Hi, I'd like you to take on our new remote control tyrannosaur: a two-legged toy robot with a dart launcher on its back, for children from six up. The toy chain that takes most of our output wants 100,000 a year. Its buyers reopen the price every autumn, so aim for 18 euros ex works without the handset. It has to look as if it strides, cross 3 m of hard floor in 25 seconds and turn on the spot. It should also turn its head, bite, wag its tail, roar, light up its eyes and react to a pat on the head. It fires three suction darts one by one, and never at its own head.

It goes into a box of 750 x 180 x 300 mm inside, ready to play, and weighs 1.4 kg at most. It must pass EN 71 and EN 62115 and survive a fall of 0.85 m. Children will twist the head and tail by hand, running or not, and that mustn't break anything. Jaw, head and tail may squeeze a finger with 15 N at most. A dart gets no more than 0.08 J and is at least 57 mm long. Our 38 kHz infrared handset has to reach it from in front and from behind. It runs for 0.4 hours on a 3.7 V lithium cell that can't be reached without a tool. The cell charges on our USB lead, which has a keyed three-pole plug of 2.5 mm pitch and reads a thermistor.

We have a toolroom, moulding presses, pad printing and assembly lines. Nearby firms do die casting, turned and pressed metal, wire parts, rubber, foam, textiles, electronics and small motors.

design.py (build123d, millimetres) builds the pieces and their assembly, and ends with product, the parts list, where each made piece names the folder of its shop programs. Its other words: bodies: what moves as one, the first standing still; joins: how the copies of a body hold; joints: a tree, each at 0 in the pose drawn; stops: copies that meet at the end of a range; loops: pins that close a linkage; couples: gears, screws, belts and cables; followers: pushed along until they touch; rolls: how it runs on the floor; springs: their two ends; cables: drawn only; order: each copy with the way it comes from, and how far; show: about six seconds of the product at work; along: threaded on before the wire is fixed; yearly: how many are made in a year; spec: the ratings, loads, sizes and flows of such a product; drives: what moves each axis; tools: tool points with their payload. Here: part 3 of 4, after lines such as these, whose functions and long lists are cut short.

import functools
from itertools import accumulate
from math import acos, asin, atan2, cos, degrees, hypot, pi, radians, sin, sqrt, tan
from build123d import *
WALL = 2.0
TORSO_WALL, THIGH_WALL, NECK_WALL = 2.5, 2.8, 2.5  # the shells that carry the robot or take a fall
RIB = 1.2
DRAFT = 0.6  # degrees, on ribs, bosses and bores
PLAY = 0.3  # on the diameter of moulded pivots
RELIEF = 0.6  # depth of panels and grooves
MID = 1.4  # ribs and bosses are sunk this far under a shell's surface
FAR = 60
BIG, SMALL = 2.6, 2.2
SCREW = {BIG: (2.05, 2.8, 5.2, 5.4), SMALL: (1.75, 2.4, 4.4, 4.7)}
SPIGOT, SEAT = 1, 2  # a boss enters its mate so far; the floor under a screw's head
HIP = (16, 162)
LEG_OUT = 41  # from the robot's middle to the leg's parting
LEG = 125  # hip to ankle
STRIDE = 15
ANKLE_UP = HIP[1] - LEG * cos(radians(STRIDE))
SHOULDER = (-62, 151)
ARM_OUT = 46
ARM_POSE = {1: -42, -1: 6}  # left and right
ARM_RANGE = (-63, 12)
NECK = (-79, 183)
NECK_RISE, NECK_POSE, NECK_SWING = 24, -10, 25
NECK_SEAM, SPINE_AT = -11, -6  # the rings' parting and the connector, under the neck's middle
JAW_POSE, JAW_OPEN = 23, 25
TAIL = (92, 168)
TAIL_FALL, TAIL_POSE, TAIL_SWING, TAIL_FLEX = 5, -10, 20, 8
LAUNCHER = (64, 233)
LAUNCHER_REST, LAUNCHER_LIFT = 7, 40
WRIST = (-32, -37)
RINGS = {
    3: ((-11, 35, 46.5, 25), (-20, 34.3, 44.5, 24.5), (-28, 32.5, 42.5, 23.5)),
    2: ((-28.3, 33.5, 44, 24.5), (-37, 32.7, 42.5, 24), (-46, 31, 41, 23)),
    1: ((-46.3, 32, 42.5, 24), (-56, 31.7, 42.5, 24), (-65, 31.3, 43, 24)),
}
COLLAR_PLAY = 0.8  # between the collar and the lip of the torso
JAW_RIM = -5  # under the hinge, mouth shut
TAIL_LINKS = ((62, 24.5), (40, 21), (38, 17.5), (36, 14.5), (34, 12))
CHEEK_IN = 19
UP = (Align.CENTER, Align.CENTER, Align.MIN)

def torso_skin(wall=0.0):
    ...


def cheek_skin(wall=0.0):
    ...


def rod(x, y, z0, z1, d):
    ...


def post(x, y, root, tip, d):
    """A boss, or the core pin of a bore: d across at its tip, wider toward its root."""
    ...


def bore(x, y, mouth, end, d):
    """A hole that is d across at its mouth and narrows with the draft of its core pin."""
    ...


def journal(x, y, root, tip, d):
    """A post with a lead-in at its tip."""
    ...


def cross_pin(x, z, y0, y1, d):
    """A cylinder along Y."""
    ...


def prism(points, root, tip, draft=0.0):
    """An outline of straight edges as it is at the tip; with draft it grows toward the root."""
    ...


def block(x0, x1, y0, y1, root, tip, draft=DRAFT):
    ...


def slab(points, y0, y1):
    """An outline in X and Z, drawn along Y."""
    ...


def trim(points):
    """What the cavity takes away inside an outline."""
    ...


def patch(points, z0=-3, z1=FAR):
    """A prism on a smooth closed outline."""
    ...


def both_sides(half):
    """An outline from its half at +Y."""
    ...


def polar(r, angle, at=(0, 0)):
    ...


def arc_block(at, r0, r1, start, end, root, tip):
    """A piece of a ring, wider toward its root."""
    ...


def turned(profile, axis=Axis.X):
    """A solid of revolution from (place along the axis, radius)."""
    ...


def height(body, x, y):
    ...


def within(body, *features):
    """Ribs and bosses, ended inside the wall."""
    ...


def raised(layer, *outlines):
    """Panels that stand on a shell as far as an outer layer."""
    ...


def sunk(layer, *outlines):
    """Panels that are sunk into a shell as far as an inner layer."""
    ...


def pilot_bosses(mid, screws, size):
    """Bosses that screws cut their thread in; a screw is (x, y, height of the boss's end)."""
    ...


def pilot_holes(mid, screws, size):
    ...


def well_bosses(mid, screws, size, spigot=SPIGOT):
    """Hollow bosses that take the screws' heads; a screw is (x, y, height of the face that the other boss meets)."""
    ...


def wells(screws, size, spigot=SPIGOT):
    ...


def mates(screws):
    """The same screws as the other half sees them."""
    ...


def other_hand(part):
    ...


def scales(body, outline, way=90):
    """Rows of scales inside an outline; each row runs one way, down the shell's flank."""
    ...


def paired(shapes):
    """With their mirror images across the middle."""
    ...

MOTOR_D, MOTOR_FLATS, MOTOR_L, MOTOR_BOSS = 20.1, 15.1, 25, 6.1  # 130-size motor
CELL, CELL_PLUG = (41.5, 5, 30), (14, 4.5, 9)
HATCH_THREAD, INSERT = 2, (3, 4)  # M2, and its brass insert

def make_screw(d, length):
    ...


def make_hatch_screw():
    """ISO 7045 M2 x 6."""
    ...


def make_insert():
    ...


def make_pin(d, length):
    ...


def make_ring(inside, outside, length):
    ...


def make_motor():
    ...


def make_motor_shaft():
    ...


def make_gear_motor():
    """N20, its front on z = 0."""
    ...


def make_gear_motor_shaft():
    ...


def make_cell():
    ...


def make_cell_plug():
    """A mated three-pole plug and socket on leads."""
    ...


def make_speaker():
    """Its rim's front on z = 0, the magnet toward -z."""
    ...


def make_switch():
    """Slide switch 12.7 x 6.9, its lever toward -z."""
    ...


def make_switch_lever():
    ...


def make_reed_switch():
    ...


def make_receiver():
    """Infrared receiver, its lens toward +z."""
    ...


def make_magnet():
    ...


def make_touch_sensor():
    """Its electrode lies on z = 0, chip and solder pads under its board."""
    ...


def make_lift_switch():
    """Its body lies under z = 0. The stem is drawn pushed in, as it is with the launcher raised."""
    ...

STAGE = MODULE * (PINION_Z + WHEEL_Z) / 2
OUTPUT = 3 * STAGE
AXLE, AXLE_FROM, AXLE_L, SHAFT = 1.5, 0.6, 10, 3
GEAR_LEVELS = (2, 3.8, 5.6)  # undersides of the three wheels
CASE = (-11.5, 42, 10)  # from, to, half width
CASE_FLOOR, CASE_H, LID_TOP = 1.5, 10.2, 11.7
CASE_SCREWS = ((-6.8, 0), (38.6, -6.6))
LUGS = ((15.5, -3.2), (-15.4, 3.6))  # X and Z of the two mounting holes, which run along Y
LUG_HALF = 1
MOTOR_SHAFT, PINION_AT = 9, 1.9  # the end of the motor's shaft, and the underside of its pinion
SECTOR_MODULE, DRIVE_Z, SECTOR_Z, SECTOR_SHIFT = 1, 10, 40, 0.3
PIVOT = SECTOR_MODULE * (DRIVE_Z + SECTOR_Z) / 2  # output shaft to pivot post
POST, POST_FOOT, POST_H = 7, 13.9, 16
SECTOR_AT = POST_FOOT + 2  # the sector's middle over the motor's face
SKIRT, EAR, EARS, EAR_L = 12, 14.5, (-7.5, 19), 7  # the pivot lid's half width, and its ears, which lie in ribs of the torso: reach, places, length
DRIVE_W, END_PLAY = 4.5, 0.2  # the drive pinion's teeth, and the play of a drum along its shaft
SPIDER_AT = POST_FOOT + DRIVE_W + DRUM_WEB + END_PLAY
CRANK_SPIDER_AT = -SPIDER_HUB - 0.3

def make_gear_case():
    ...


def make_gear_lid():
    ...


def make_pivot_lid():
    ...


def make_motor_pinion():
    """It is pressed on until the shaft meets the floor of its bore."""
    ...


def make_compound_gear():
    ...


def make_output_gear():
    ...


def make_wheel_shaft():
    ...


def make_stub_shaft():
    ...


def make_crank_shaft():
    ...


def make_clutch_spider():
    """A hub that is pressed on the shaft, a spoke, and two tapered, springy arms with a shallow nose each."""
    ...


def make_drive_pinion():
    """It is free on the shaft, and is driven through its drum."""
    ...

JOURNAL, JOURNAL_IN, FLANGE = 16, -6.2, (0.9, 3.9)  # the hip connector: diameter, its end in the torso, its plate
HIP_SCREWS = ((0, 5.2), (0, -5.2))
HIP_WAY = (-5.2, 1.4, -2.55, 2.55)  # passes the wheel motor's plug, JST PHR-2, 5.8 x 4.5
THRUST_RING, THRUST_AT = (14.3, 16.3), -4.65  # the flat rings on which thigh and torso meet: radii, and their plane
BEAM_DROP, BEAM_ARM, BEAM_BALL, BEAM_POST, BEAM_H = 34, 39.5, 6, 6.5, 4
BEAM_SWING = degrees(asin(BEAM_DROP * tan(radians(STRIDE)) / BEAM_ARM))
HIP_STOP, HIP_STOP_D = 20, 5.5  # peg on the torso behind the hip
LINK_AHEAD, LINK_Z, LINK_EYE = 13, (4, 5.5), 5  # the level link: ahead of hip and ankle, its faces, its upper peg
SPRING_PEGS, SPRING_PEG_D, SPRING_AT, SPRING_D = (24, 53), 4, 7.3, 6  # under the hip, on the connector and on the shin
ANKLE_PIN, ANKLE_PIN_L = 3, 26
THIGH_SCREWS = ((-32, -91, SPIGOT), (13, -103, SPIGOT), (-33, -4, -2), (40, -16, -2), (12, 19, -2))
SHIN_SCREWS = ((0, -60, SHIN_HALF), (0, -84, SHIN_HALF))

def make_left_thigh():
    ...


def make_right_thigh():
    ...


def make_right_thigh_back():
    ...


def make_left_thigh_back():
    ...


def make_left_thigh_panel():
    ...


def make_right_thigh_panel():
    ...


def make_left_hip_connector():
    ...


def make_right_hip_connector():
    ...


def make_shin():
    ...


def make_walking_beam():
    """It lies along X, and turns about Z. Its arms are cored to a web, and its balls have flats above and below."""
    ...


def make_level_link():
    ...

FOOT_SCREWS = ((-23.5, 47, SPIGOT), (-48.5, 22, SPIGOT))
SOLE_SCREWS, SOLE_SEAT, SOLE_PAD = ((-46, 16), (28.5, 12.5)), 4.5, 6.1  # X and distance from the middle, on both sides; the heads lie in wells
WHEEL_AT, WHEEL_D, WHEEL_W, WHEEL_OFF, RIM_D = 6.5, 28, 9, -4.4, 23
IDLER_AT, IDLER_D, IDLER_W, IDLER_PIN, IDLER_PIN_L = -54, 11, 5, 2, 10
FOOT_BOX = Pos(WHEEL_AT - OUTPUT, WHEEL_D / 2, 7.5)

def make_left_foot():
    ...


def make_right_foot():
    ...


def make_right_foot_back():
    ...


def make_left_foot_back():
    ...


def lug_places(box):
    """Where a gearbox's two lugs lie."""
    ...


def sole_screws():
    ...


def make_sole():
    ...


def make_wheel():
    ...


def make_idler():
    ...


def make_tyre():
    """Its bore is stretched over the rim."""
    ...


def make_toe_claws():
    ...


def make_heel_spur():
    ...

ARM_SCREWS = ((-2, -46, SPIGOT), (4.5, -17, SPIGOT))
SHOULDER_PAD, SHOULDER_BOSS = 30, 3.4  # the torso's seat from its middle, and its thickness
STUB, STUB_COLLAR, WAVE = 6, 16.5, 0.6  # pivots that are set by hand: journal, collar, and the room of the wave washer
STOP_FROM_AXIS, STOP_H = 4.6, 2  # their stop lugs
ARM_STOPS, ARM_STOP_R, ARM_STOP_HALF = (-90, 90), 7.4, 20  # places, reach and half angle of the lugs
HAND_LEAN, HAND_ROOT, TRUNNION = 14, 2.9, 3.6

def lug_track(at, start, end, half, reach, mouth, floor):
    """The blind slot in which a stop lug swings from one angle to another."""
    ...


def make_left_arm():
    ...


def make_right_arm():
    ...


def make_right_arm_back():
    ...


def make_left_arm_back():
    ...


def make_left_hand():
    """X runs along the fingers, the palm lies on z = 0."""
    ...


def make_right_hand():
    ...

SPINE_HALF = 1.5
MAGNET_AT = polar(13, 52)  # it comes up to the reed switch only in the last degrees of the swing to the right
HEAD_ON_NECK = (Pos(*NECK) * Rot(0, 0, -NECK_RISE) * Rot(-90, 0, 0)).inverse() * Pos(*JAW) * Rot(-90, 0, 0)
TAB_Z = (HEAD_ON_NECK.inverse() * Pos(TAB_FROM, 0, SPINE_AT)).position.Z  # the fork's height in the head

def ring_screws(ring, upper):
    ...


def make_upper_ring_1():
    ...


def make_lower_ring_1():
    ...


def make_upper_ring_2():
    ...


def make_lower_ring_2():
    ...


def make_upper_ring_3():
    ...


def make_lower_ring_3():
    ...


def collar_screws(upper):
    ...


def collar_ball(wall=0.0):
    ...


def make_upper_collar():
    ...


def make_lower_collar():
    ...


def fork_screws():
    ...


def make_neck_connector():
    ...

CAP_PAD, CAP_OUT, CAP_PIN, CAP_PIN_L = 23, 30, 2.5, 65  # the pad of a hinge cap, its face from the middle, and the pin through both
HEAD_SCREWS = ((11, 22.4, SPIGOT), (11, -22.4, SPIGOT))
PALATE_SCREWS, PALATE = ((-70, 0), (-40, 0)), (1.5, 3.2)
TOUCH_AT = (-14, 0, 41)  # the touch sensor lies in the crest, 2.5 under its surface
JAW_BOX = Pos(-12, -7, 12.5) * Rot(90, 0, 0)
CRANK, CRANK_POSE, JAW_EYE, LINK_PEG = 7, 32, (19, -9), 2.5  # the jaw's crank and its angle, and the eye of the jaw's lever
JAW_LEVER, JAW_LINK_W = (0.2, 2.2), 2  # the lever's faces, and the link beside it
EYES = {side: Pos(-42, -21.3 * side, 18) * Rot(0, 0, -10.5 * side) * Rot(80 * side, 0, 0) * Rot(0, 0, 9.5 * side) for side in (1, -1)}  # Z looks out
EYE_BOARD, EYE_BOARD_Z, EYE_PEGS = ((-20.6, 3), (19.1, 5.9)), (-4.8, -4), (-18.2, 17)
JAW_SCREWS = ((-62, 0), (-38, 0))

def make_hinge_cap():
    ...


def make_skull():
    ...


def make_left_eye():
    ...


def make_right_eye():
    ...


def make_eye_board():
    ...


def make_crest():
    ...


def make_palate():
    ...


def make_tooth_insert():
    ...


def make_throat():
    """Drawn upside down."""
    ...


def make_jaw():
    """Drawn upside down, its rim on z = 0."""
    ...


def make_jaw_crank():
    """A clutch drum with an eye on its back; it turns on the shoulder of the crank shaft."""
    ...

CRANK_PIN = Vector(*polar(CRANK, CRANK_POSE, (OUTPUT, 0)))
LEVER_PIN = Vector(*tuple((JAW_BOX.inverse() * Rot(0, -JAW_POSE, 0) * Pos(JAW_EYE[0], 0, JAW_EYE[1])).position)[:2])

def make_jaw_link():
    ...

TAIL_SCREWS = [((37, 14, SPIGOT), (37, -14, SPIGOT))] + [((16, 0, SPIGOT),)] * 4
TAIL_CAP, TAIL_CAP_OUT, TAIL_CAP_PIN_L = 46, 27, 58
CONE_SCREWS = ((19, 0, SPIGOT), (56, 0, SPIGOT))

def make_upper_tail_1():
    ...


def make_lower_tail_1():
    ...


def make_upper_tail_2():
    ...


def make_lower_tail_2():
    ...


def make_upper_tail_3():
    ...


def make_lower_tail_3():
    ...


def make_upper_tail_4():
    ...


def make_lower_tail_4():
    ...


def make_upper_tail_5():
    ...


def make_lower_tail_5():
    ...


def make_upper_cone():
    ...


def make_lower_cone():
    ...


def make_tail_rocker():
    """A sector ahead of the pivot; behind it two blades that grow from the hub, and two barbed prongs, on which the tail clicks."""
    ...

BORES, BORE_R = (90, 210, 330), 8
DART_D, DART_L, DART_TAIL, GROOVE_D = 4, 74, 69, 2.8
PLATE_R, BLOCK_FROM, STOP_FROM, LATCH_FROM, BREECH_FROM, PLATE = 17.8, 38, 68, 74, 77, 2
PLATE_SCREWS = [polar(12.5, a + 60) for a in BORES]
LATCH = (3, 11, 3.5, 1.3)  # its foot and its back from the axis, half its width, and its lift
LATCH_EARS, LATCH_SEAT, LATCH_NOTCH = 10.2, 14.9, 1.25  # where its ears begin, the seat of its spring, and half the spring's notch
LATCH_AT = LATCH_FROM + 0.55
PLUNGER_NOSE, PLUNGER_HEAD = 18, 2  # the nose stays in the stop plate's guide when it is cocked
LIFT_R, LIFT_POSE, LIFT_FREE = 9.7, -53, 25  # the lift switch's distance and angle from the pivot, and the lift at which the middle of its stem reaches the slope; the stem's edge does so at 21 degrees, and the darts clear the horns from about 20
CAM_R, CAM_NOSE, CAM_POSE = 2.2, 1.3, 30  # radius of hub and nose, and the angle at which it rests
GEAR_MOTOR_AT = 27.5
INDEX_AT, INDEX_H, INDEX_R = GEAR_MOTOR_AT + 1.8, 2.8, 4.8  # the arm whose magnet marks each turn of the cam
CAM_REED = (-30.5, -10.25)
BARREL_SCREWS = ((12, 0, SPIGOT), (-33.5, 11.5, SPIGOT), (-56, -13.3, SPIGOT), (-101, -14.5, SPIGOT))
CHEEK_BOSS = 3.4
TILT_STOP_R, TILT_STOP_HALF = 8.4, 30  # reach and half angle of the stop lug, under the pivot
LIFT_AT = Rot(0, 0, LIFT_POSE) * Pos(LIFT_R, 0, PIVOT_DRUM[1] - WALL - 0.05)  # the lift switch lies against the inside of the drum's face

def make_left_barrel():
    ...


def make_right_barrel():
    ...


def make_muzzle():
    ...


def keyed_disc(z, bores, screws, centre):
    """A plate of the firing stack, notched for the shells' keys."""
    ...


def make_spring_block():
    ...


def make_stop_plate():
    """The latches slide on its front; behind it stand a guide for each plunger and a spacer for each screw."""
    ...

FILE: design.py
def make_breech():
    foot, back, half, _ = LATCH
    with BuildPart() as breech:
        extrude(keyed_disc(BREECH_FROM, 0, 0, 0), PLATE)
        for angle in BORES:
            with Locations(Rot(0, 0, angle)):  # a latch's guides, and the seat of its spring
                add(paired([block(5, LATCH_EARS - 0.02, half + 0.15, half + 0.15 + RIB, BREECH_FROM, LATCH_FROM, 0), block(LATCH_SEAT - 1.2, LATCH_SEAT, LATCH_NOTCH, LATCH_NOTCH + RIB, BREECH_FROM, LATCH_FROM, 0)]))
                add(block(LATCH_SEAT, LATCH_SEAT + RIB, -LATCH_NOTCH - RIB, LATCH_NOTCH + RIB, BREECH_FROM, LATCH_FROM, 0))
            add(post(*polar(BORE_R, angle), BREECH_FROM + 1, BREECH_FROM + 18, DART_D + 3.2))
            add(post(*polar(BORE_R, angle), BREECH_FROM + 19, BREECH_FROM - 0.1, DART_D + PLAY), mode=Mode.SUBTRACT)
        add([rod(x, y, LATCH_FROM, BREECH_FROM, 4.6) for x, y in PLATE_SCREWS])
        add([post(x, y, BREECH_FROM + 3, LATCH_FROM - 0.1, SCREW[SMALL][1]) for x, y in PLATE_SCREWS], mode=Mode.SUBTRACT)
    return breech.part


def make_latch():
    """It slides along X; with its ears on the ends of the guides, the outer edge of its eye lies in the dart's groove."""
    foot, back, half, _ = LATCH
    with BuildPart() as latch:
        with BuildSketch():
            Polygon(*both_sides(((foot, half), (LATCH_EARS, half), (LATCH_EARS, half + RIB), (back + 1, half + RIB), (back + 1, LATCH_NOTCH), (back, LATCH_NOTCH)))[::-1], align=None)
            with Locations((BORE_R + GROOVE_D / 2 - 2.7, 0)):
                SlotOverall(5.4, 4.4, mode=Mode.SUBTRACT)
        extrude(amount=2.4)
    return latch.part


def make_plunger():
    with BuildPart() as plunger:
        add(turned(((-PLUNGER_NOSE - PLUNGER_HEAD - 2.8, 1.7), (-PLUNGER_NOSE - PLUNGER_HEAD, 1.8), (-PLUNGER_NOSE - PLUNGER_HEAD, 2.6), (-PLUNGER_NOSE, 2.6), (-PLUNGER_NOSE, 1.4), (0, 1.2)), Axis.Z))
    return plunger.part


def cam_socket():
    """D bore for the gear motor's shaft."""
    return turned(((-5, 1.49), (GEAR_MOTOR_AT + 10.2, 1.49))).cut(block(-6, FAR, 0.99, 2, -2, 2, 0))


def make_cam():
    """It lies along X, from the pivot forward; its nose lifts one latch after the other."""
    reach = LATCH[0] + LATCH[3] - CAM_NOSE
    flank = degrees(acos((CAM_R - CAM_NOSE) / reach))
    with BuildPart() as cam:
        add(turned(((INDEX_AT + INDEX_H + 0.1, 2.6), (GEAR_MOTOR_AT + 11.5, 2.6), (GEAR_MOTOR_AT + 13, 1.8), (STOP_FROM - 3, 1.8), (STOP_FROM - 1.5, 2.6), (LATCH_FROM + 0.3, 2.6))))
        with BuildSketch(Plane.YZ.offset(LATCH_FROM + 0.2)):
            Circle(CAM_R)
            with Locations((reach, 0)):
                Circle(CAM_NOSE)
            Polygon(*both_sides((polar(CAM_R, flank), polar(CAM_NOSE, flank, (reach, 0))))[::-1], align=None)
        extrude(amount=BREECH_FROM - LATCH_FROM - 0.5)
        add(cam_socket(), mode=Mode.SUBTRACT)
    return cam.part


def make_index_arm():
    """It sits on the flat of the gear motor's shaft, with its magnet on the side of the cam's nose; the motor's face keeps the magnet in."""
    with BuildPart() as arm:
        with BuildSketch():
            with Locations((0, INDEX_R / 2)):
                SlotCenterToCenter(INDEX_R, 5.4, rotation=90)
        extrude(amount=INDEX_H)
        add([rod(0, 0, -1, 4, 2.98).cut(block(-2, 2, 0.99, 2, -2, 5, 0)), rod(0, INDEX_R, -1, 2, 2.9)], mode=Mode.SUBTRACT)
    return arm.part


def make_dart():
    """It lies along X from its tail; the cone pushes the latch aside as it goes in."""
    groove = LATCH_AT - DART_TAIL
    with BuildPart() as dart:
        add(turned(((0, 0.9), (4, DART_D / 2), (groove, DART_D / 2), (groove, GROOVE_D / 2 - 0.05), (groove + 2.7, GROOVE_D / 2 - 0.05), (groove + 3.3, DART_D / 2), (DART_L - 6, DART_D / 2),
                    (DART_L - 5.6, 1.4), (DART_L - 2.4, 1.4), (DART_L - 2, DART_D / 2), (DART_L, DART_D / 2))))
    return dart.part


def make_dart_cup():
    """Moulded over the dart's head, whose end lies on z = 0."""
    with BuildPart() as cup:
        add(turned(((-8, 2.9), (1, 3.1), (3, 4), (5.2, 5.8), (6, 5.8), (6, 5), (3.8, 2.8), (3, 0)), Axis.Z))
        add(Pos(0, 0, -DART_L) * Rot(0, -90, 0) * make_dart(), mode=Mode.SUBTRACT)
    return cup.part


# ---------------------------------------------------------------- torso
NECK_ROOT = Pos(*NECK) * Rot(0, 0, -NECK_RISE) * Rot(-90, 0, 0)
TAIL_ROOT = Pos(*TAIL) * Rot(0, 0, -TAIL_FALL) * Rot(-90, 0, 0)
NECK_BOX = NECK_ROOT * Pos(OUTPUT + PIVOT, 0, SPINE_AT - SECTOR_AT) * Rot(0, 0, 180)
TAIL_BOX = TAIL_ROOT * Pos(-OUTPUT - PIVOT, 0, -SECTOR_AT)
TORSO_SCREWS = tuple((x, y, SPIGOT) for x, y in ((-76, 130), (-38, 211.5), (-6, 212), (22, 208), (75.5, 126), (54, 102.5)))
BOARD_AT, BOARD, BOARD_Z = (-14, 178), (60, 42, 1.6), 20.6
BOARD_HOLES = ((-26, -17), (26, -17), (-26, 17), (14, 17))
# The middle of each keyed socket on the main board
SOCKETS = {"launcher": (26, -6), "tail": (26, 5), "switch": (25.5, 13.5), "cell": (5, 16.8), "left wheel": (-4.5, 17.5), "right wheel": (-12, 17.5), "speaker": (-19.5, 17.5),
           "neck": (-26, 9.5), "jaw": (-26, 2), "reed": (-26, -7), "eyes": (-17, -17.5), "front receiver": (-6.5, -17.5), "touch": (3, -17.5), "rear receiver": (12.5, -17.5)}
BACK_PANELS = (((-50, 225), (-46, 193), (-22, 190), (-26, 225)), ((-21, 225), (-15, 190), (5, 193), (4, 225)), ((10, 225), (11, 194), (30, 194), (33, 225)))
CHEST_BAND = ((-86, 124), (-80, 108), (-53, 124), (-14, 136), (-14, 143), (-40, 145), (-53, 137), (-70, 124))
RUMP_PANEL = ((63, 157), (85, 157), (85, 144), (73, 136), (63, 140))
HIP_FAIRING = ((-33.5, 148), (-36.5, 156), (-36, 167), (-29, 180), (-17, 187.5), (-5, 189.3), (-16, 184), (-26, 176.5), (-31.5, 165), (-32, 155))
VENTS, VENT_HALF = ((-69.5, 105), (-66.5, 101.5), (-63.3, 98), (-59.7, 94.7)), 9
SPEAKER_AT = Pos(-58, 108) * Rot(0, 0, 220)  # X is the way of the sound
CHEEK_PANEL = ((62, 225), (48, 196), (75, 192), (66, 225))
CHEEK_SCREWS = ((50, 196), (70, 192))
BAY_AT, BAY, BAY_HALF = 89, (-36, 42), 9  # the battery box: its face's height, its ends
BAY_RIM = ((-38, 1), (-38, -2), (-20, -4.9), (5, -6.9), (28, -5.7), (44, -2.5), (44, 1))  # follows the belly
POCKET, POCKET_HALF, POCKET_H = (-25, 19), 5.7, 32  # the cell stands on one side, its plug lies on the other
CELL_AT, PLUG_AT, LEAD_SLOT = (sum(POCKET) / 2, -2.9), (sum(POCKET) / 2, 2.9), -17
HATCH_SCREWS, BAY_LUGS, BAY_LUG_Z, SWITCH_AT = (-29.5, 23.3), (-30.5, 24), 17.5, 33.8
RETAINER = (4.8, 0.4)  # the washer that keeps a screw in the hatch
BEAM_AT = HIP[1] - BEAM_DROP - BAY_AT  # the beam's middle over the battery box's face
# Two infrared receivers lie in the seam of the back, at the nape and on the rump; each lens stands 1 mm proud
RECEIVERS = {"front receiver": Pos(-54.7, 214.5) * Rot(0, 0, 18), "rear receiver": Pos(84.9, 198.35) * Rot(0, 0, -6.5)}


def cheek_seats():
    return [(x, y, round(height(torso_skin(), x, y)) - 3) for x, y in CHEEK_SCREWS]


def torso_pads():
    """Flat seats sunk into the flank: place, the seat's height and diameter, and the thickness under it."""
    return [(*HIP, LEG_OUT + JOURNAL_IN, JOURNAL + 0.1, 3), (*SHOULDER, SHOULDER_PAD, STUB_COLLAR + 0.6, SHOULDER_BOSS), *((x, y, z, 5.6, 2) for x, y, z in cheek_seats())]


def ear_ribs(box, x):
    """Two flanges above and below an ear of a pivot lid, and the web across them."""
    low, high, half = CASE_H - 0.1, POST_FOOT - 0.1, EAR_L / 2
    ribs = ((half, low - RIB, low, SKIRT), (half, high, high + RIB, SKIRT), (RIB / 2, 1, low - 0.5, SKIRT + 0.1), (RIB / 2, high + 0.5, 18, SKIRT + 0.1), (RIB / 2 - 0.05, low - 0.6, high + 0.6, EAR))
    return [prism([tuple((box * Pos(x + u, 0, z)).position)[:2] for u, z in ((-w, z0), (w, z0), (w, z1), (-w, z1))], FAR, tip + 0.25, DRAFT) for w, z0, z1, tip in ribs]


def torso_notches():
    vents = [Pos(x, y) * Rot(0, 0, 40) * block(-3, 6.5, -0.65, 0.65, -1, VENT_HALF) for x, y in VENTS]
    return [*vents, block(BAY[0] - 0.2, BAY[1] + 0.2, 70, 97, -1, BAY_HALF + 0.2), block(51.2, 56.8, 200, 212, -1, 1.6), *(at * cross_pin(0, 0, -1, 3, 4.8) for at in RECEIVERS.values())]


@functools.cache
def torso_half():
    mid = torso_skin(MID)
    with BuildPart() as half:
        add(torso_skin())
        add(raised(torso_skin(-RELIEF), patch(HIP_FAIRING, 20)))
        add(sunk(torso_skin(RELIEF), *(trim(panel) for panel in (*BACK_PANELS, CHEST_BAND, RUMP_PANEL))), mode=Mode.SUBTRACT)
        add(torso_skin(TORSO_WALL), mode=Mode.SUBTRACT)
        split(bisect_by=Plane.XY)
        add(NECK_ROOT * collar_ball(-COLLAR_PLAY), mode=Mode.SUBTRACT)  # the collar's socket
        for rib in within(mid, *(rib for box in (NECK_BOX, TAIL_BOX) for x in EARS for rib in ear_ribs(box, x))):
            add(rib)
        add(within(mid, *(post(x, y, FAR, z - thick, d + 3) for x, y, z, d, thick in torso_pads())))
        add([post(x, y, FAR, z, d) for x, y, z, d, _ in torso_pads()] + [post(x, y, 0, z - thick, min(d, 10)) for x, y, z, d, thick in torso_pads()], mode=Mode.SUBTRACT)
        add(post(HIP[0] + HIP_STOP, HIP[1], 34.6, LEG_OUT - 2, HIP_STOP_D - 0.05))
        add(arc_block(HIP, *THRUST_RING, 0, 360, 34.2, LEG_OUT + THRUST_AT - 0.05))
        add(within(mid, *(at * block(-0.7, 0.7, -4.5, 2, FAR, 0.5) for at in RECEIVERS.values())))  # hooks under the receivers
        add([*torso_notches(), *(at * block(-3.1, 3.1, -3.1, 0.05, -1, 3.6) for at in RECEIVERS.values())], mode=Mode.SUBTRACT)
        pocket = [block(x, x + RIB, -15.5, 15.5, FAR, 0).cut(turned(((-9, 12), (9, 12)))) for x in (0.2, -2.8 - RIB)]
        pocket += [block(-3, 0.5, y, y + RIB, FAR, 0) for y in (14.25, -14.25 - RIB)] + [block(-3, 0.5, -0.6, 0.6, FAR, 14.15)]
        for rib in within(mid, *(SPEAKER_AT * rib for rib in pocket)):  # the speaker's pocket
            add(rib)
        for x, y in ((SWITCH_AT + 2.3, BAY_AT + 10.2), (CELL_AT[0], BAY_AT + POCKET_H + 1.6)):  # ribs hold the switch and the battery box down
            add(within(mid, block(x - RIB / 2, x + RIB / 2, y, y + 8, FAR, 1.5)))
        holes = [rod(HIP[0] + x, HIP[1] + y, 25, FAR, SCREW[BIG][1]) for x, y in HIP_SCREWS] + [Pos(*HIP) * block(*HIP_WAY, 25, FAR, 0)]
        holes.append(Pos(HIP[0], HIP[1] - BEAM_DROP) * block(-12.5, 12.5, -BEAM_BALL / 2 - 0.4, BEAM_BALL / 2 + 0.4, 25, FAR, 0))
        holes += [rod(*SHOULDER, 20, FAR, STUB + PLAY), *(lug_track(SHOULDER, a + ARM_RANGE[0], a + ARM_RANGE[1], ARM_STOP_HALF, ARM_STOP_R, SHOULDER_PAD + 1, SHOULDER_PAD - STOP_H - 0.2) for a in ARM_STOPS)]
        add(holes + [rod(x, y, z - 3, FAR, SCREW[SMALL][1]) for x, y, z in cheek_seats()], mode=Mode.SUBTRACT)
    return half.part


def torso_mounts():
    """Bosses of the left half: the lugs of both gearboxes and of the battery box, then the main board."""
    lugs = [(p.X, p.Y) for box in (NECK_BOX, TAIL_BOX) for p in lug_places(box)] + [(x, BAY_AT + BAY_LUG_Z) for x in BAY_LUGS]
    return [(x, y, LUG_HALF + 0.1) for x, y in lugs] + [(BOARD_AT[0] + x, BOARD_AT[1] - y, BOARD_Z) for x, y in BOARD_HOLES]


@functools.cache
def torso_scales():
    return [s for panel in BACK_PANELS for s in scales(torso_skin(RELIEF), panel)] + scales(torso_skin(RELIEF), CHEST_BAND, 180) + scales(torso_skin(RELIEF), RUMP_PANEL, -90)


def make_left_torso():
    mid = torso_skin(MID)
    with BuildPart() as torso:
        add(torso_half())
        add(pilot_bosses(mid, mates(TORSO_SCREWS), BIG) + pilot_bosses(mid, torso_mounts(), SMALL))
        add(pilot_holes(mid, mates(TORSO_SCREWS), BIG) + pilot_holes(mid, torso_mounts(), SMALL), mode=Mode.SUBTRACT)
        add(torso_scales())
    return torso.part


def make_right_torso():
    with BuildPart() as torso:
        add(torso_half())
        add(well_bosses(torso_skin(MID), TORSO_SCREWS, BIG))
        add(wells(TORSO_SCREWS, BIG), mode=Mode.SUBTRACT)
        add([s for s in torso_scales() if all(hypot(s.center().X - x, s.center().Y - y) > 6.2 for x, y, _ in TORSO_SCREWS)])
        mirror(about=Plane.XZ, mode=Mode.REPLACE)
    return torso.part


def cheek_well():
    return post(*LAUNCHER, FAR, CHEEK_BOSS, 9.6)


def lift_recess():
    """Here the lift switch's stem is free; the sloped end pushes it in as the launcher rises."""
    rest = LIFT_POSE - LAUNCHER_REST
    corners = ((TILT_STOP_R + 0.1, rest - LIFT_FREE), (LIFT_R + 2.3, rest - LIFT_FREE), (LIFT_R + 2.3, rest + 6), (TILT_STOP_R + 0.1, rest + 6))
    return prism([polar(r, a, LAUNCHER) for r, a in corners], -0.5, 1.4, 45)


@functools.cache
def make_left_cheek():
    """Its inner face lies on z = 0."""
    mid, screws = cheek_skin(MID), [(x, y, z - CHEEK_IN) for x, y, z in cheek_seats()]
    with BuildPart() as cheek:
        add(cheek_skin())
        add(sunk(cheek_skin(RELIEF), trim(CHEEK_PANEL)), mode=Mode.SUBTRACT)
        add(scales(cheek_skin(RELIEF), CHEEK_PANEL))
        add(cheek_skin(WALL).cut(block(40, 90, LAUNCHER[1] - 1.5, 250, 20, -3).fuse(post(*LAUNCHER, 20, -3, 2 * LIFT_R + 2.8))), mode=Mode.SUBTRACT)
        split(bisect_by=Plane.XY)
        add(Pos(0, 0, -CHEEK_IN) * torso_skin(-0.15), mode=Mode.SUBTRACT)
        add(pilot_bosses(mid, screws, SMALL))
        add([cheek_well(), rod(*LAUNCHER, -1, FAR, STUB + PLAY), *pilot_holes(mid, screws, SMALL)], mode=Mode.SUBTRACT)
        add([lug_track(LAUNCHER, -90 - LAUNCHER_LIFT / 2, LAUNCHER_LIFT / 2 - 90, TILT_STOP_HALF, TILT_STOP_R, -1, STOP_H + 0.2), lift_recess()], mode=Mode.SUBTRACT)
    return cheek.part


def make_right_cheek():
    return other_hand(make_left_cheek())


def bay_pins():
    return [cross_pin(x, BAY_LUG_Z, -LUG_HALF - 0.5, FAR, SCREW[SMALL][1]) for x in BAY_LUGS]

def make_battery_box():
    """In plan, its face on z = 0."""
    with BuildPart() as box:
        add(block(BAY[0] + 0.1, BAY[1] - 0.1, 0.1 - BAY_HALF, BAY_HALF - 0.1, 0, 8))
        add(block(BAY[0] + 0.1, BAY[1] - 0.1, 0.1 - BAY_HALF, BAY_HALF - 0.1, 0, -8).intersect(slab(BAY_RIM, -20, 20)))
        add([block(BAY[0] + 1.5, BAY[1] - 1.5, 1.5 - BAY_HALF, BAY_HALF - 1.5, root, tip) for root, tip in ((9, WALL), (-9, 0))], mode=Mode.SUBTRACT)
        add(block(POCKET[0] - 1.4, POCKET[1] + 1.4, -POCKET_HALF - 1.8, POCKET_HALF + 1.8, 0, POCKET_H + 1.4))
        add([block(x0, x1, -LUG_HALF, LUG_HALF, 1, BAY_LUG_Z + 3.5) for x0, x1 in ((BAY[0] + 1, POCKET[0] - 1), (POCKET[1] + 1, SWITCH_AT - 6.7))])
        add([post(x, 0, 1, 7.5, 2 * INSERT[0] + 0.2) for x in HATCH_SCREWS])
        add([post(HIP[0], 0, POCKET_H + 0.5, BEAM_AT - BEAM_H / 2 - 0.15, 8.4), journal(HIP[0], 0, POCKET_H + 1, BEAM_AT + BEAM_H / 2 + 0.15, BEAM_POST)])
        add([block(SWITCH_AT - 5, SWITCH_AT + 5, way * 3.6, way * (3.6 + RIB), 1, 7) for way in (1, -1)])
        add(block(POCKET[0], POCKET[1], -POCKET_HALF, POCKET_HALF, -1, POCKET_H), mode=Mode.SUBTRACT)
        add([block(x - 0.5, x + 0.5, 0.2, POCKET_HALF + 0.6, POCKET_H + 0.5, CELL_PLUG[2] + 1.3) for x in (PLUG_AT[0] - 5.5, PLUG_AT[0] + 5.5)])  # they keep the cell upright and its plug on the hatch
        add([block(LEAD_SLOT - 5, LEAD_SLOT + 5, 0.5, POCKET_HALF - 0.2, POCKET_H - 1, POCKET_H + 3), block(SWITCH_AT - 4.5, SWITCH_AT + 4.5, -2, 2, -1, WALL, 0)], mode=Mode.SUBTRACT)
        add([hole for x in HATCH_SCREWS for hole in (rod(x, 0, -1, INSERT[1] + 1.6, INSERT[0]), rod(x, 0, -1, RETAINER[1] + 0.2, RETAINER[0] + 0.4))], mode=Mode.SUBTRACT)
        add([bore(HIP[0], 0, BEAM_AT + BEAM_H / 2 + 0.15, POCKET_H + 1.3, SCREW[BIG][0] + 0.05), *bay_pins()], mode=Mode.SUBTRACT)
    return box.part


def make_hatch():
    with BuildPart() as hatch:
        with BuildSketch():
            with Locations((sum(HATCH_SCREWS) / 2, 0)):
                RectangleRounded(HATCH_SCREWS[1] - HATCH_SCREWS[0] + 7, 14, 3)
            with Locations(*[(x, 0) for x in HATCH_SCREWS]):
                Circle(SCREW[SMALL][1] / 2, mode=Mode.SUBTRACT)
        extrude(amount=-1.6)
        add(block(POCKET[0], POCKET[1], -POCKET_HALF, POCKET_HALF, 0, 1))  # pilot
        add([block(x - 0.6, x + 0.6, 1, POCKET_HALF - 1, 0, 2.6) for x in (PLUG_AT[0] + way * (CELL_PLUG[0] / 2 + 0.9) for way in (1, -1))])  # the plug lies between these
    return hatch.part


def make_main_board():
    with BuildPart() as board:
        with BuildSketch():
            RectangleRounded(BOARD[0], BOARD[1], 2)
            with Locations(*BOARD_HOLES):
                Circle(SCREW[SMALL][1] / 2, mode=Mode.SUBTRACT)
        extrude(amount=BOARD[2])
    return board.part


# ---------------------------------------------------------------- where the links stand
SIDE = Plane.YZ.location  # side view to the robot's frame
PLAN = Rot(-90, 0, 0)  # plan view to side view
FLIP = Rot(180, 0, 0)
ALONG = Rot(0, -90, 0)  # stands a piece that lies along X on Z
LEFT, RIGHT = 1, -1
SIDES = {LEFT: "left", RIGHT: "right"}


def turn(angle):
    return Rot(0, 0, angle)


def facing(way, x=0, y=0, z=0):
    """A place on one side of a parting, with its Z pointing away from it."""
    return Pos(x, y, way * z) * Rot(90 - 90 * way, 0, 0)


HIP_AT = {side: SIDE * Pos(*HIP, side * LEG_OUT) for side in SIDES}
THIGH_AT = {side: HIP_AT[side] * turn(side * STRIDE) for side in SIDES}
FOOT_AT = {side: SIDE * Pos(HIP[0] + side * LEG * sin(radians(STRIDE)), 0, side * LEG_OUT) for side in SIDES}
LINK_AT = {side: HIP_AT[side] * Pos(-LINK_AHEAD, 0, min(side * z for z in LINK_Z)) * turn(side * STRIDE) for side in SIDES}
WHEEL_PLACE, IDLER_PLACE = Pos(WHEEL_AT, WHEEL_D / 2, WHEEL_OFF - WHEEL_W / 2), Pos(IDLER_AT, IDLER_D / 2, -IDLER_W / 2)
ARM_AT = {side: SIDE * Pos(*SHOULDER, side * ARM_OUT) * turn(ARM_POSE[side]) for side in SIDES}
HAND_PLACE = Pos(*WRIST) * turn(HAND_LEAN - 90) * Rot(90, 0, 0) * Pos(0, 0, -TRUNNION / 2)
NECK_AT = SIDE * NECK_ROOT * turn(NECK_POSE)
RINGS_AT = NECK_AT * Pos(0, 0, NECK_SEAM)
HEAD_AT = NECK_AT * HEAD_ON_NECK
JAW_AT = HEAD_AT * Rot(0, -JAW_POSE, 0)
TAIL_AT = [SIDE * TAIL_ROOT * turn(TAIL_POSE) * Pos(x, 0, 0) for x in accumulate((length for length, _ in TAIL_LINKS), initial=0)]
LAUNCHER_AT = SIDE * Pos(*LAUNCHER) * turn(-LAUNCHER_REST)
BARREL_AT = LAUNCHER_AT * ALONG
BORES_AT = [BARREL_AT * turn(angle) * Pos(BORE_R, 0, 0) for angle in BORES]
CAM_AT = BARREL_AT * turn(CAM_POSE - 90)
BAY_PLACE = SIDE * Pos(0, BAY_AT, 0) * PLAN
SWITCH_PLACE = BAY_PLACE * Pos(SWITCH_AT, 0, WALL)
BOARD_PLACE = SIDE * Pos(*BOARD_AT, BOARD_Z) * FLIP
RECEIVER_PLACES = {name: SIDE * at * PLAN for name, at in RECEIVERS.items()}
BEAM_PLACE = BAY_PLACE * Pos(HIP[0], 0, BEAM_AT) * turn(BEAM_SWING - 90)  # X points to the left thigh
BEAM_TOP = BEAM_PLACE * Pos(0, 0, BEAM_H / 2 + 0.15)
HATCH_PLACES = [BAY_PLACE * Pos(x, 0, 0) for x in HATCH_SCREWS]
SPEAKER_PLACE = SIDE * SPEAKER_AT * Rot(0, 90, 0)
# The five gearboxes, and the body that carries each
BOXES = {"left wheel": FOOT_AT[LEFT] * FOOT_BOX, "right wheel": FOOT_AT[RIGHT] * FOOT_BOX, "neck": SIDE * NECK_BOX, "tail": SIDE * TAIL_BOX, "jaw": HEAD_AT * JAW_BOX}
CARRIERS = dict(zip(BOXES, ("left foot", "right foot", "torso", "torso", "head")))
WHEEL_BOXES, SLOW_BOXES = list(BOXES)[:2], list(BOXES)[2:]
POSTS = {box: BOXES[box] * Pos(OUTPUT + PIVOT, 0, POST_FOOT + POST_H) for box in ("neck", "tail")}
PINIONS_AT = [BOXES[box] * Pos(OUTPUT, 0, POST_FOOT) * turn(-pose * SECTOR_Z / DRIVE_Z) for box, pose in zip(POSTS, (NECK_POSE, TAIL_POSE))]
CRANK_AT = BOXES["jaw"] * Pos(OUTPUT, 0, CRANK_SPIDER_AT - END_PLAY) * turn(CRANK_POSE)
SPIDERS_AT = [*(at * Pos(0, 0, SPIDER_AT - POST_FOOT) for at in PINIONS_AT), CRANK_AT * Pos(0, 0, END_PLAY)]
NECK_REED = BOXES["neck"] * Pos(CASE[1] + 6, -2, CASE_H)
JAW_LINK_AT = BOXES["jaw"] * Pos(CRANK_PIN.X, CRANK_PIN.Y, JAW_BOX.position.Y - JAW_LEVER[1] - 0.3) * turn(degrees(atan2((LEVER_PIN - CRANK_PIN).Y, (LEVER_PIN - CRANK_PIN).X)))
CAPS = [at * Rot(90 * side, 0, 0) * Pos(0, 0, out + PLAY / 2) for at, out in ((HEAD_AT, CAP_OUT), (TAIL_AT[0] * Pos(TAIL_CAP, 0, 0), TAIL_CAP_OUT)) for side in SIDES]
# Pivots that are set by hand: the face on which the wave washer presses; the screw is tight on the end of the journal
FRICTION = {f"{name} arm": SIDE * facing(side, *SHOULDER, SHOULDER_PAD - SHOULDER_BOSS) * FLIP for side, name in SIDES.items()}
FRICTION |= {f"{name} tilt": SIDE * facing(side, *LAUNCHER, CHEEK_IN + CHEEK_BOSS) for side, name in SIDES.items()}
LINK_WASHERS = {side: HIP_AT[side] * facing(side, -LINK_AHEAD, 0, LINK_Z[1] + 0.2) for side in SIDES}
WASHER = 0.8  # thickness of the large washer
# Coil springs: wire, outside, fitted length
SPRING_SPAN = Vector(*polar(SPRING_PEGS[1], STRIDE)) - Vector(SPRING_PEGS[0], 0)
HIP_SPRING = (0.8, SPRING_D, round(SPRING_SPAN.length + SPRING_PEG_D, 1))  # inside its hooks, which bear on the far sides of the pegs
DART_SPRING = (0.45, 5, DART_TAIL - PLUNGER_NOSE - PLUNGER_HEAD - BLOCK_FROM - 2)
LATCH_SPRING = (0.2, 2.2, LATCH_SEAT - LATCH[1])
HIP_SPRINGS = {side: HIP_AT[side] * Pos(0, -SPRING_PEGS[0], side * SPRING_AT) * turn(side * degrees(atan2(SPRING_SPAN.Y, SPRING_SPAN.X))) * Rot(90, 0, 0) * Pos(0, 0, -SPRING_PEG_D / 2) for side in SIDES}
DART_SPRINGS = [at * Pos(0, 0, BLOCK_FROM + 2) for at in BORES_AT]
LATCH_SPRINGS = [at * Pos(LATCH[1] - BORE_R, 0, LATCH_AT + 1.2) * Rot(0, 90, 0) for at in BORES_AT]


def coil(wire, outside, length):
    with BuildPart() as spring:
        Cylinder(outside / 2, length, align=UP)
        Hole(outside / 2 - wire)
    return spring.part


def make_hip_spring():
    return coil(*HIP_SPRING)


def make_dart_spring():
    return coil(*DART_SPRING)


def make_latch_spring():
    return coil(*LATCH_SPRING)


def in_wells(at, way, screws):
    return [at * facing(way, x, y, z + SEAT) for x, y, z in screws]


def on_lugs(box, way):
    return [BOXES[box] * Pos(x, way * (LUG_HALF + 0.06), z) * Rot(-90 * way, 0, 0) for x, z in LUGS]


KINDS = {"Short screw": (SMALL, 6.5), "Long screw": (SMALL, 9.5), "Stack screw": (SMALL, 16), "Shell screw": (BIG, 8), "Hip screw": (BIG, 10), "Shin screw": (BIG, 12)}
# Sets of screws: their kind, their body, and where their heads bear
FIXINGS = {
    "torso": ("Shell screw", "torso", in_wells(SIDE, RIGHT, TORSO_SCREWS)),
    "board": ("Short screw", "torso", [BOARD_PLACE * Pos(x, y, BOARD[2]) for x, y in BOARD_HOLES]),
    "bay": ("Short screw", "torso", [BAY_PLACE * Pos(x, LUG_HALF + 0.06, BAY_LUG_Z) * Rot(-90, 0, 0) for x in BAY_LUGS]),
    "beam": ("Shell screw", "torso", [BEAM_TOP * Pos(0, 0, WASHER)]),
    "collar": ("Long screw", "head", in_wells(NECK_AT, 1, collar_screws(True))),
    "fork": ("Hip screw", "head", [HEAD_AT * Pos(x, y, TAB_Z + SPINE_HALF) for x, y in fork_screws()]),
    "throat": ("Short screw", "head", in_wells(HEAD_AT, -1, HEAD_SCREWS)),
    "palate": ("Short screw", "head", [HEAD_AT * Pos(x, y, PALATE[0]) * FLIP for x, y in PALATE_SCREWS]),
    "teeth": ("Short screw", "jaw", [JAW_AT * Pos(x, y, JAW_RIM - 0.5) for x, y in JAW_SCREWS]),
    "cone": ("Short screw", "tail 6", in_wells(TAIL_AT[-1], -1, CONE_SCREWS)),
    "barrel": ("Short screw", "launcher", in_wells(LAUNCHER_AT, LEFT, BARREL_SCREWS)),
    "stack": ("Stack screw", "launcher", [BARREL_AT * Pos(x, y, BREECH_FROM + PLATE) for x, y in PLATE_SCREWS]),
    **{f"ring {k}": ("Long screw", "head", in_wells(RINGS_AT, -1, ring_screws(k, False))) for k in sorted(RINGS)},
    **{f"tail {k}": ("Short screw", f"tail {k}", in_wells(at, -1, screws)) for k, (at, screws) in enumerate(zip(TAIL_AT, TAIL_SCREWS), 1)},
    **{f"{box} lid": ("Short screw", CARRIERS[box], [at * Pos(x, y, LID_TOP) for x, y in CASE_SCREWS]) for box, at in BOXES.items()},
    **{f"{box} lugs": ("Short screw", CARRIERS[box], on_lugs(box, way)) for box, way in zip(BOXES, (1, 1, -1, 1, -1))},
    **{f"{box} post": ("Shell screw", "torso", [at * Pos(0, 0, WASHER)]) for box, at in POSTS.items()},
    **{f"{pivot} pivot": ("Shell screw", pivot if "arm" in pivot else "launcher", [at * Pos(0, 0, WASHER + WAVE)]) for pivot, at in FRICTION.items()},
}
for side, name in SIDES.items():
    FIXINGS |= {
        f"{name} hip": ("Hip screw", "torso", [HIP_AT[side] * facing(side, x, y, JOURNAL_IN - 3) * FLIP for x, y in HIP_SCREWS]),
        f"{name} link": ("Short screw", "torso", [LINK_WASHERS[side] * Pos(0, 0, 0.5)]),
        f"{name} cheek": ("Short screw", "torso", [SIDE * facing(side, x, y, z - 2) * FLIP for x, y, z in cheek_seats()]),
        f"{name} thigh": ("Shell screw", f"{name} thigh", in_wells(THIGH_AT[side], -side, THIGH_SCREWS)),
        f"{name} shin": ("Shin screw", f"{name} thigh", in_wells(THIGH_AT[side], -side, SHIN_SCREWS)),
        f"{name} foot": ("Short screw", f"{name} foot", in_wells(FOOT_AT[side], -side, FOOT_SCREWS)),
        f"{name} sole": ("Short screw", f"{name} foot", [FOOT_AT[side] * PLAN * Pos(x, y, SOLE_SEAT) * FLIP for x, y in sole_screws()]),
        f"{name} arm": ("Short screw", f"{name} arm", in_wells(ARM_AT[side], -side, ARM_SCREWS)),
    }


def screws_of(kind):
    return [at for which, _, places in FIXINGS.values() if which == kind for at in places]


def copies(piece, places):
    return [at * piece for at in places]


def in_boxes(x, z, boxes=BOXES):
    return [BOXES[box] * Pos(x, 0, z) for box in boxes]


if __name__ == "__main__":
    feet = list(FOOT_AT.values())
    assembly = Compound(children=[
        SIDE * make_left_torso(),  # Left torso-1
        SIDE * FLIP * make_right_torso(),  # Right torso-1
        SIDE * facing(LEFT, z=CHEEK_IN) * make_left_cheek(),  # Left cheek-1
        SIDE * facing(RIGHT, z=CHEEK_IN) * make_right_cheek(),  # Right cheek-1
        BAY_PLACE * make_battery_box(),  # Battery box-1
        BAY_PLACE * make_hatch(),  # Hatch-1
        *copies(make_insert(), [at * facing(-1, z=-RETAINER[1] - 0.2) for at in HATCH_PLACES]),  # Insert
        *copies(make_ring(HATCH_THREAD, *RETAINER), [at * Pos(0, 0, 0.1) for at in HATCH_PLACES]),  # Retaining washer
        *copies(make_hatch_screw(), [at * facing(-1, z=1.6) for at in HATCH_PLACES]),  # Hatch screw
        BEAM_PLACE * make_walking_beam(),  # Walking beam-1
        BAY_PLACE * Pos(*CELL_AT, 1.05) * make_cell(),  # Cell-1
        BAY_PLACE * Pos(*PLUG_AT, 1.05) * make_cell_plug(),  # Cell plug-1
        SWITCH_PLACE * make_switch(),  # Switch-1
        SWITCH_PLACE * make_switch_lever(),  # Switch lever-1
        BOARD_PLACE * make_main_board(),  # Main board-1
        SPEAKER_PLACE * make_speaker(),  # Speaker-1
        *copies(make_receiver(), RECEIVER_PLACES.values()),  # Receiver
        *copies(make_gear_case(), BOXES.values()),  # Gear case
        *copies(make_gear_lid(), in_boxes(0, 0, (*WHEEL_BOXES, "jaw"))),  # Gear lid
        *copies(make_pivot_lid(), in_boxes(0, 0, POSTS)),  # Pivot lid
        *copies(make_motor(), in_boxes(0, 0, WHEEL_BOXES)),  # Fast motor
        *copies(make_motor_shaft(), in_boxes(0, 0, WHEEL_BOXES)),  # Fast motor shaft
        *copies(make_motor(), in_boxes(0, 0, SLOW_BOXES)),  # Slow motor
        *copies(make_motor_shaft(), in_boxes(0, 0, SLOW_BOXES)),  # Slow motor shaft
        *copies(make_motor_pinion(), in_boxes(0, PINION_AT)),  # Motor pinion
        *copies(make_pin(AXLE, AXLE_L), in_boxes(STAGE, AXLE_FROM) + in_boxes(2 * STAGE, AXLE_FROM)),  # Gear axle
        *copies(make_compound_gear(), in_boxes(STAGE, GEAR_LEVELS[0]) + in_boxes(2 * STAGE, GEAR_LEVELS[1])),  # Compound gear
        *copies(make_output_gear(), in_boxes(OUTPUT, GEAR_LEVELS[2])),  # Output gear
        *copies(make_wheel_shaft(), in_boxes(OUTPUT, 0, WHEEL_BOXES)),  # Wheel shaft
        *copies(make_stub_shaft(), in_boxes(OUTPUT, 0, POSTS)),  # Stub shaft
        BOXES["jaw"] * Pos(OUTPUT, 0, 0) * make_crank_shaft(),  # Crank shaft-1
        *copies(make_drive_pinion(), PINIONS_AT),  # Drive pinion
        *copies(make_clutch_spider(), SPIDERS_AT),  # Clutch spider
        *copies(make_reed_switch(), [NECK_REED, LAUNCHER_AT * Pos(*CAM_REED, 2.5)]),  # Reed switch
        THIGH_AT[LEFT] * make_left_thigh(),  # Left thigh-1
        THIGH_AT[LEFT] * FLIP * make_left_thigh_back(),  # Left thigh back-1
        THIGH_AT[LEFT] * facing(LEFT, z=0.05) * make_left_thigh_panel(),  # Left thigh panel-1
        THIGH_AT[RIGHT] * FLIP * make_right_thigh(),  # Right thigh-1
        THIGH_AT[RIGHT] * make_right_thigh_back(),  # Right thigh back-1
        THIGH_AT[RIGHT] * facing(RIGHT, z=0.05) * make_right_thigh_panel(),  # Right thigh panel-1
        HIP_AT[LEFT] * make_left_hip_connector(),  # Left hip connector-1
        HIP_AT[RIGHT] * FLIP * make_right_hip_connector(),  # Right hip connector-1
        *copies(make_shin(), [THIGH_AT[side] * Rot(0, 90 - 90 * side, 0) for side in SIDES]),  # Shin
        *copies(make_level_link(), LINK_AT.values()),  # Level link
        *copies(make_ring(2.7, 6, 0.5), LINK_WASHERS.values()),  # Link washer
        *copies(make_hip_spring(), HIP_SPRINGS.values()),  # Hip spring
        FOOT_AT[LEFT] * make_left_foot(),  # Left foot-1
        FOOT_AT[LEFT] * FLIP * make_left_foot_back(),  # Left foot back-1
        FOOT_AT[RIGHT] * FLIP * make_right_foot(),  # Right foot-1
        FOOT_AT[RIGHT] * make_right_foot_back(),  # Right foot back-1
        *copies(make_pin(ANKLE_PIN, ANKLE_PIN_L), [at * Pos(x, ANKLE_UP, -ANKLE_PIN_L / 2) for at in feet for x in (0, -LINK_AHEAD)]),  # Ankle pin
        *copies(make_sole(), [at * PLAN for at in feet]),  # Sole
        *copies(make_toe_claws(), [at * PLAN for at in feet]),  # Toe claws
        *copies(make_heel_spur(), [at * PLAN * turn(180) for at in feet]),  # Heel spur
        *copies(make_wheel(), [at * WHEEL_PLACE for at in feet]),  # Wheel
        *copies(make_tyre(), [at * WHEEL_PLACE for at in feet]),  # Tyre
        *copies(make_idler(), [at * IDLER_PLACE for at in feet]),  # Idler
        *copies(make_pin(IDLER_PIN, IDLER_PIN_L), [at * Pos(IDLER_AT, IDLER_D / 2, -IDLER_PIN_L / 2) for at in feet]),  # Idler pin
        ARM_AT[LEFT] * make_left_arm(),  # Left arm-1
        ARM_AT[LEFT] * FLIP * make_left_arm_back(),  # Left arm back-1
        ARM_AT[LEFT] * HAND_PLACE * make_left_hand(),  # Left hand-1
        ARM_AT[RIGHT] * FLIP * make_right_arm(),  # Right arm-1
        ARM_AT[RIGHT] * make_right_arm_back(),  # Right arm back-1
        ARM_AT[RIGHT] * HAND_PLACE * make_right_hand(),  # Right hand-1
        *copies(make_ring(3.2, 9, WASHER), [*(at * Pos(0, 0, WAVE) for at in FRICTION.values()), *POSTS.values(), BEAM_TOP]),  # Large washer
        *copies(make_ring(6.3, 9, WAVE), FRICTION.values()),  # Wave washer
        NECK_AT * Pos(0, 0, SPINE_AT) * make_neck_connector(),  # Neck connector-1
        *copies(make_magnet(), [NECK_AT * Pos(*MAGNET_AT, SPINE_AT - SPINE_HALF), CAM_AT * Pos(0, INDEX_R, INDEX_AT)]),  # Magnet
        NECK_AT * make_upper_collar(),  # Upper collar-1
        NECK_AT * FLIP * make_lower_collar(),  # Lower collar-1
        RINGS_AT * make_upper_ring_1(),  # Upper ring 1-1
        RINGS_AT * make_upper_ring_2(),  # Upper ring 2-1
        RINGS_AT * make_upper_ring_3(),  # Upper ring 3-1
        RINGS_AT * FLIP * make_lower_ring_1(),  # Lower ring 1-1
        RINGS_AT * FLIP * make_lower_ring_2(),  # Lower ring 2-1
        RINGS_AT * FLIP * make_lower_ring_3(),  # Lower ring 3-1
        HEAD_AT * make_skull(),  # Skull-1
        HEAD_AT * FLIP * make_throat(),  # Throat-1
        HEAD_AT * make_crest(),  # Crest-1
        HEAD_AT * Pos(0, 0, PALATE[0]) * FLIP * make_palate(),  # Palate-1
        HEAD_AT * Pos(*TOUCH_AT) * make_touch_sensor(),  # Touch sensor-1
        HEAD_AT * EYES[LEFT] * make_left_eye(),  # Left eye-1
        HEAD_AT * EYES[RIGHT] * make_right_eye(),  # Right eye-1
        *copies(make_eye_board(), [HEAD_AT * at * Pos(0, 0, EYE_BOARD_Z[0]) for at in EYES.values()]),  # Eye board
        JAW_AT * Pos(0, 0, JAW_RIM) * FLIP * make_jaw(),  # Jaw-1
        JAW_AT * Pos(0, 0, JAW_RIM - 0.5) * make_tooth_insert(),  # Tooth insert-1
        CRANK_AT * make_jaw_crank(),  # Jaw crank-1
        JAW_LINK_AT * make_jaw_link(),  # Jaw link-1
        HEAD_AT * PLAN * Pos(0, 0, -CAP_PIN_L / 2) * make_pin(CAP_PIN, CAP_PIN_L),  # Jaw pin-1
        TAIL_AT[0] * PLAN * Pos(TAIL_CAP, 0, -TAIL_CAP_PIN_L / 2) * make_pin(CAP_PIN, TAIL_CAP_PIN_L),  # Cap pin-1
        *copies(make_hinge_cap(), CAPS),  # Hinge cap
        TAIL_AT[0] * make_tail_rocker(),  # Tail rocker-1
        TAIL_AT[0] * make_upper_tail_1(),  # Upper tail 1-1
        TAIL_AT[1] * make_upper_tail_2(),  # Upper tail 2-1
        TAIL_AT[2] * make_upper_tail_3(),  # Upper tail 3-1
        TAIL_AT[3] * make_upper_tail_4(),  # Upper tail 4-1
        TAIL_AT[4] * make_upper_tail_5(),  # Upper tail 5-1
        TAIL_AT[5] * make_upper_cone(),  # Upper cone-1
        TAIL_AT[0] * FLIP * make_lower_tail_1(),  # Lower tail 1-1
        TAIL_AT[1] * FLIP * make_lower_tail_2(),  # Lower tail 2-1
        TAIL_AT[2] * FLIP * make_lower_tail_3(),  # Lower tail 3-1
        TAIL_AT[3] * FLIP * make_lower_tail_4(),  # Lower tail 4-1
        TAIL_AT[4] * FLIP * make_lower_tail_5(),  # Lower tail 5-1
        TAIL_AT[5] * FLIP * make_lower_cone(),  # Lower cone-1
        LAUNCHER_AT * make_left_barrel(),  # Left barrel-1
        LAUNCHER_AT * FLIP * make_right_barrel(),  # Right barrel-1
        LAUNCHER_AT * LIFT_AT * make_lift_switch(),  # Lift switch-1
        BARREL_AT * make_muzzle(),  # Muzzle-1
        BARREL_AT * make_spring_block(),  # Spring block-1
        BARREL_AT * make_stop_plate(),  # Stop plate-1
        BARREL_AT * make_breech(),  # Breech-1
        BARREL_AT * Pos(0, 0, GEAR_MOTOR_AT) * turn(90) * make_gear_motor(),  # Gear motor-1
        CAM_AT * Pos(0, 0, GEAR_MOTOR_AT) * make_gear_motor_shaft(),  # Gear motor shaft-1
        CAM_AT * Pos(0, 0, INDEX_AT) * make_index_arm(),  # Index arm-1
        CAM_AT * ALONG * make_cam(),  # Cam-1
        *copies(make_latch(), [at * Pos(-BORE_R, 0, LATCH_AT) for at in BORES_AT]),  # Latch
        *copies(make_latch_spring(), LATCH_SPRINGS),  # Latch spring
        *copies(make_plunger(), [at * Pos(0, 0, DART_TAIL) for at in BORES_AT]),  # Plunger
        *copies(make_dart_spring(), DART_SPRINGS),  # Dart spring
        *copies(make_dart(), [at * Pos(0, 0, DART_TAIL) * ALONG for at in BORES_AT]),  # Dart
        *copies(make_dart_cup(), [at * Pos(0, 0, DART_TAIL + DART_L) for at in BORES_AT]),  # Dart cup
        *copies(make_screw(*KINDS["Short screw"]), screws_of("Short screw")),  # Short screw
        *copies(make_screw(*KINDS["Long screw"]), screws_of("Long screw")),  # Long screw
        *copies(make_screw(*KINDS["Stack screw"]), screws_of("Stack screw")),  # Stack screw
        *copies(make_screw(*KINDS["Shell screw"]), screws_of("Shell screw")),  # Shell screw
        *copies(make_screw(*KINDS["Hip screw"]), screws_of("Hip screw")),  # Hip screw
        *copies(make_screw(*KINDS["Shin screw"]), screws_of("Shin screw")),  # Shin screw
    ])


# ---------------------------------------------------------------- product
def spot(place, x=0, y=0, z=0):
    return [round(v, 3) for v in (place * Pos(x, y, z)).position]


def way_of(place, x=0, y=0, z=1):
    return [round(v, 6) for v in ((place * Pos(x, y, z)).position - place.position).normalized()]


def one(*names):
    return [f"{name}-1" for name in names]


def numbered(name, *numbers):
    return [f"{name}-{n}" for n in numbers]


def screws(*sets):
    """The copies of these sets of screws."""
    count, names = dict.fromkeys(KINDS, 0), {}
    for key, (kind, _, places) in FIXINGS.items():
        names[key] = numbered(kind, *range(count[kind] + 1, count[kind] + len(places) + 1))
        count[kind] += len(places)
    return [name for key in sets for name in names[key]]


def hinge(name, on, place, moves=None, **more):
    return {"name": name, "type": "hinge", "on": on, "moves": moves or name, "at": spot(place), "axis": way_of(place), **more}


def slide(name, on, place, travel, **more):
    return hinge(name, on, place, range=[0, travel], **more) | {"type": "slide"}


def stop(joint, ends, *between):
    return [{"joint": joint, "at": end, "between": list(between)} for end in ends]


def put(names, place=Location(), way=(0, 0, 1), travel=40):
    return {"put": names if isinstance(names, list) else [names], "from": way_of(place, *way), "travel": travel}


def screwed(key):
    return put(screws(key), FIXINGS[key][2][0])


def group(name, first, *steps):
    return {"group": name, "steps": [{"put": first if isinstance(first, list) else [first]}, *steps]}


def tangents(at):
    chords = [(b - a).normalized() for a, b in zip(at, at[1:])]
    return [(a + b).normalized() for a, b in zip(chords[:1] + chords, chords + chords[-1:])]


def wire(d, colour, points):
    """It runs smoothly through points, each (body, place)."""
    ways = tangents([at for _, at in points])
    return {"d": d, "finish": f"{colour} rubber", "through": [[body, [round(v, 2) for v in at], [round(v, 3) for v in way]] for (body, at), way in zip(points, ways)]}


def cores(colours, *points, ends=None, d=1):
    """Wires side by side; ends: the way of each to its own terminal."""
    across, offsets = Vector(0.2, 1, 0.1), []
    for way in tangents([at for _, at in points]):
        across = (across - way * across.dot(way)).normalized()
        offsets.append(across * d)
    return [wire(d, colour, [*((body, at + offset * ((len(colours) - 1) / 2 - k)) for (body, at), offset in zip(points, offsets)), *(ends[k] if ends else ())]) for k, colour in enumerate(colours)]


def pair(*points, **more):
    return cores(("red", "black"), *points, **more)


def triple(*points, **more):
    return cores(("red", "white", "black"), *points, **more)


def run(body, place, *points):
    return [(body, Vector(*spot(place, *p))) for p in points]


def plugged(socket, along=0):
    return run("torso", BOARD_PLACE * Pos(*SOCKETS[socket], BOARD[2]), (0, along, 0.2), (0, along, 7))


def to_launcher(lane):
    """One of the launcher's three pairs, from its socket to the hole in the back; its bow pays out as the launcher rises."""
    hole = 54 + 1.7 * lane
    bow = ((15, 184 + 3 * lane, -2), (24, 185 + lane, -14 - 2 * lane), (hole - 16, 186, -14 - 2 * lane), (hole - 5, 190, -6 - lane))
    return [*plugged("launcher", -4 * lane), *run("torso", SIDE, *bow, (hole, 198, 0), (hole, 207, 0))]


def terminals(box, near=1):
    """One wire goes straight to the near terminal of a motor, the other across its back."""
    back = BOXES[box] * Pos(0, 0, -MOTOR_L - 3.2)
    return run(CARRIERS[box], back, (6.6 * near, 0, 0)), run(CARRIERS[box], back, (0, 1.5, -0.4), (-6.6 * near, 0, 0))


WHITE, GREY, DARK, BLACK = "white plastic", "#74787f plastic", "#4a4c52 plastic", "black plastic"
POM = "acetal (POM)"
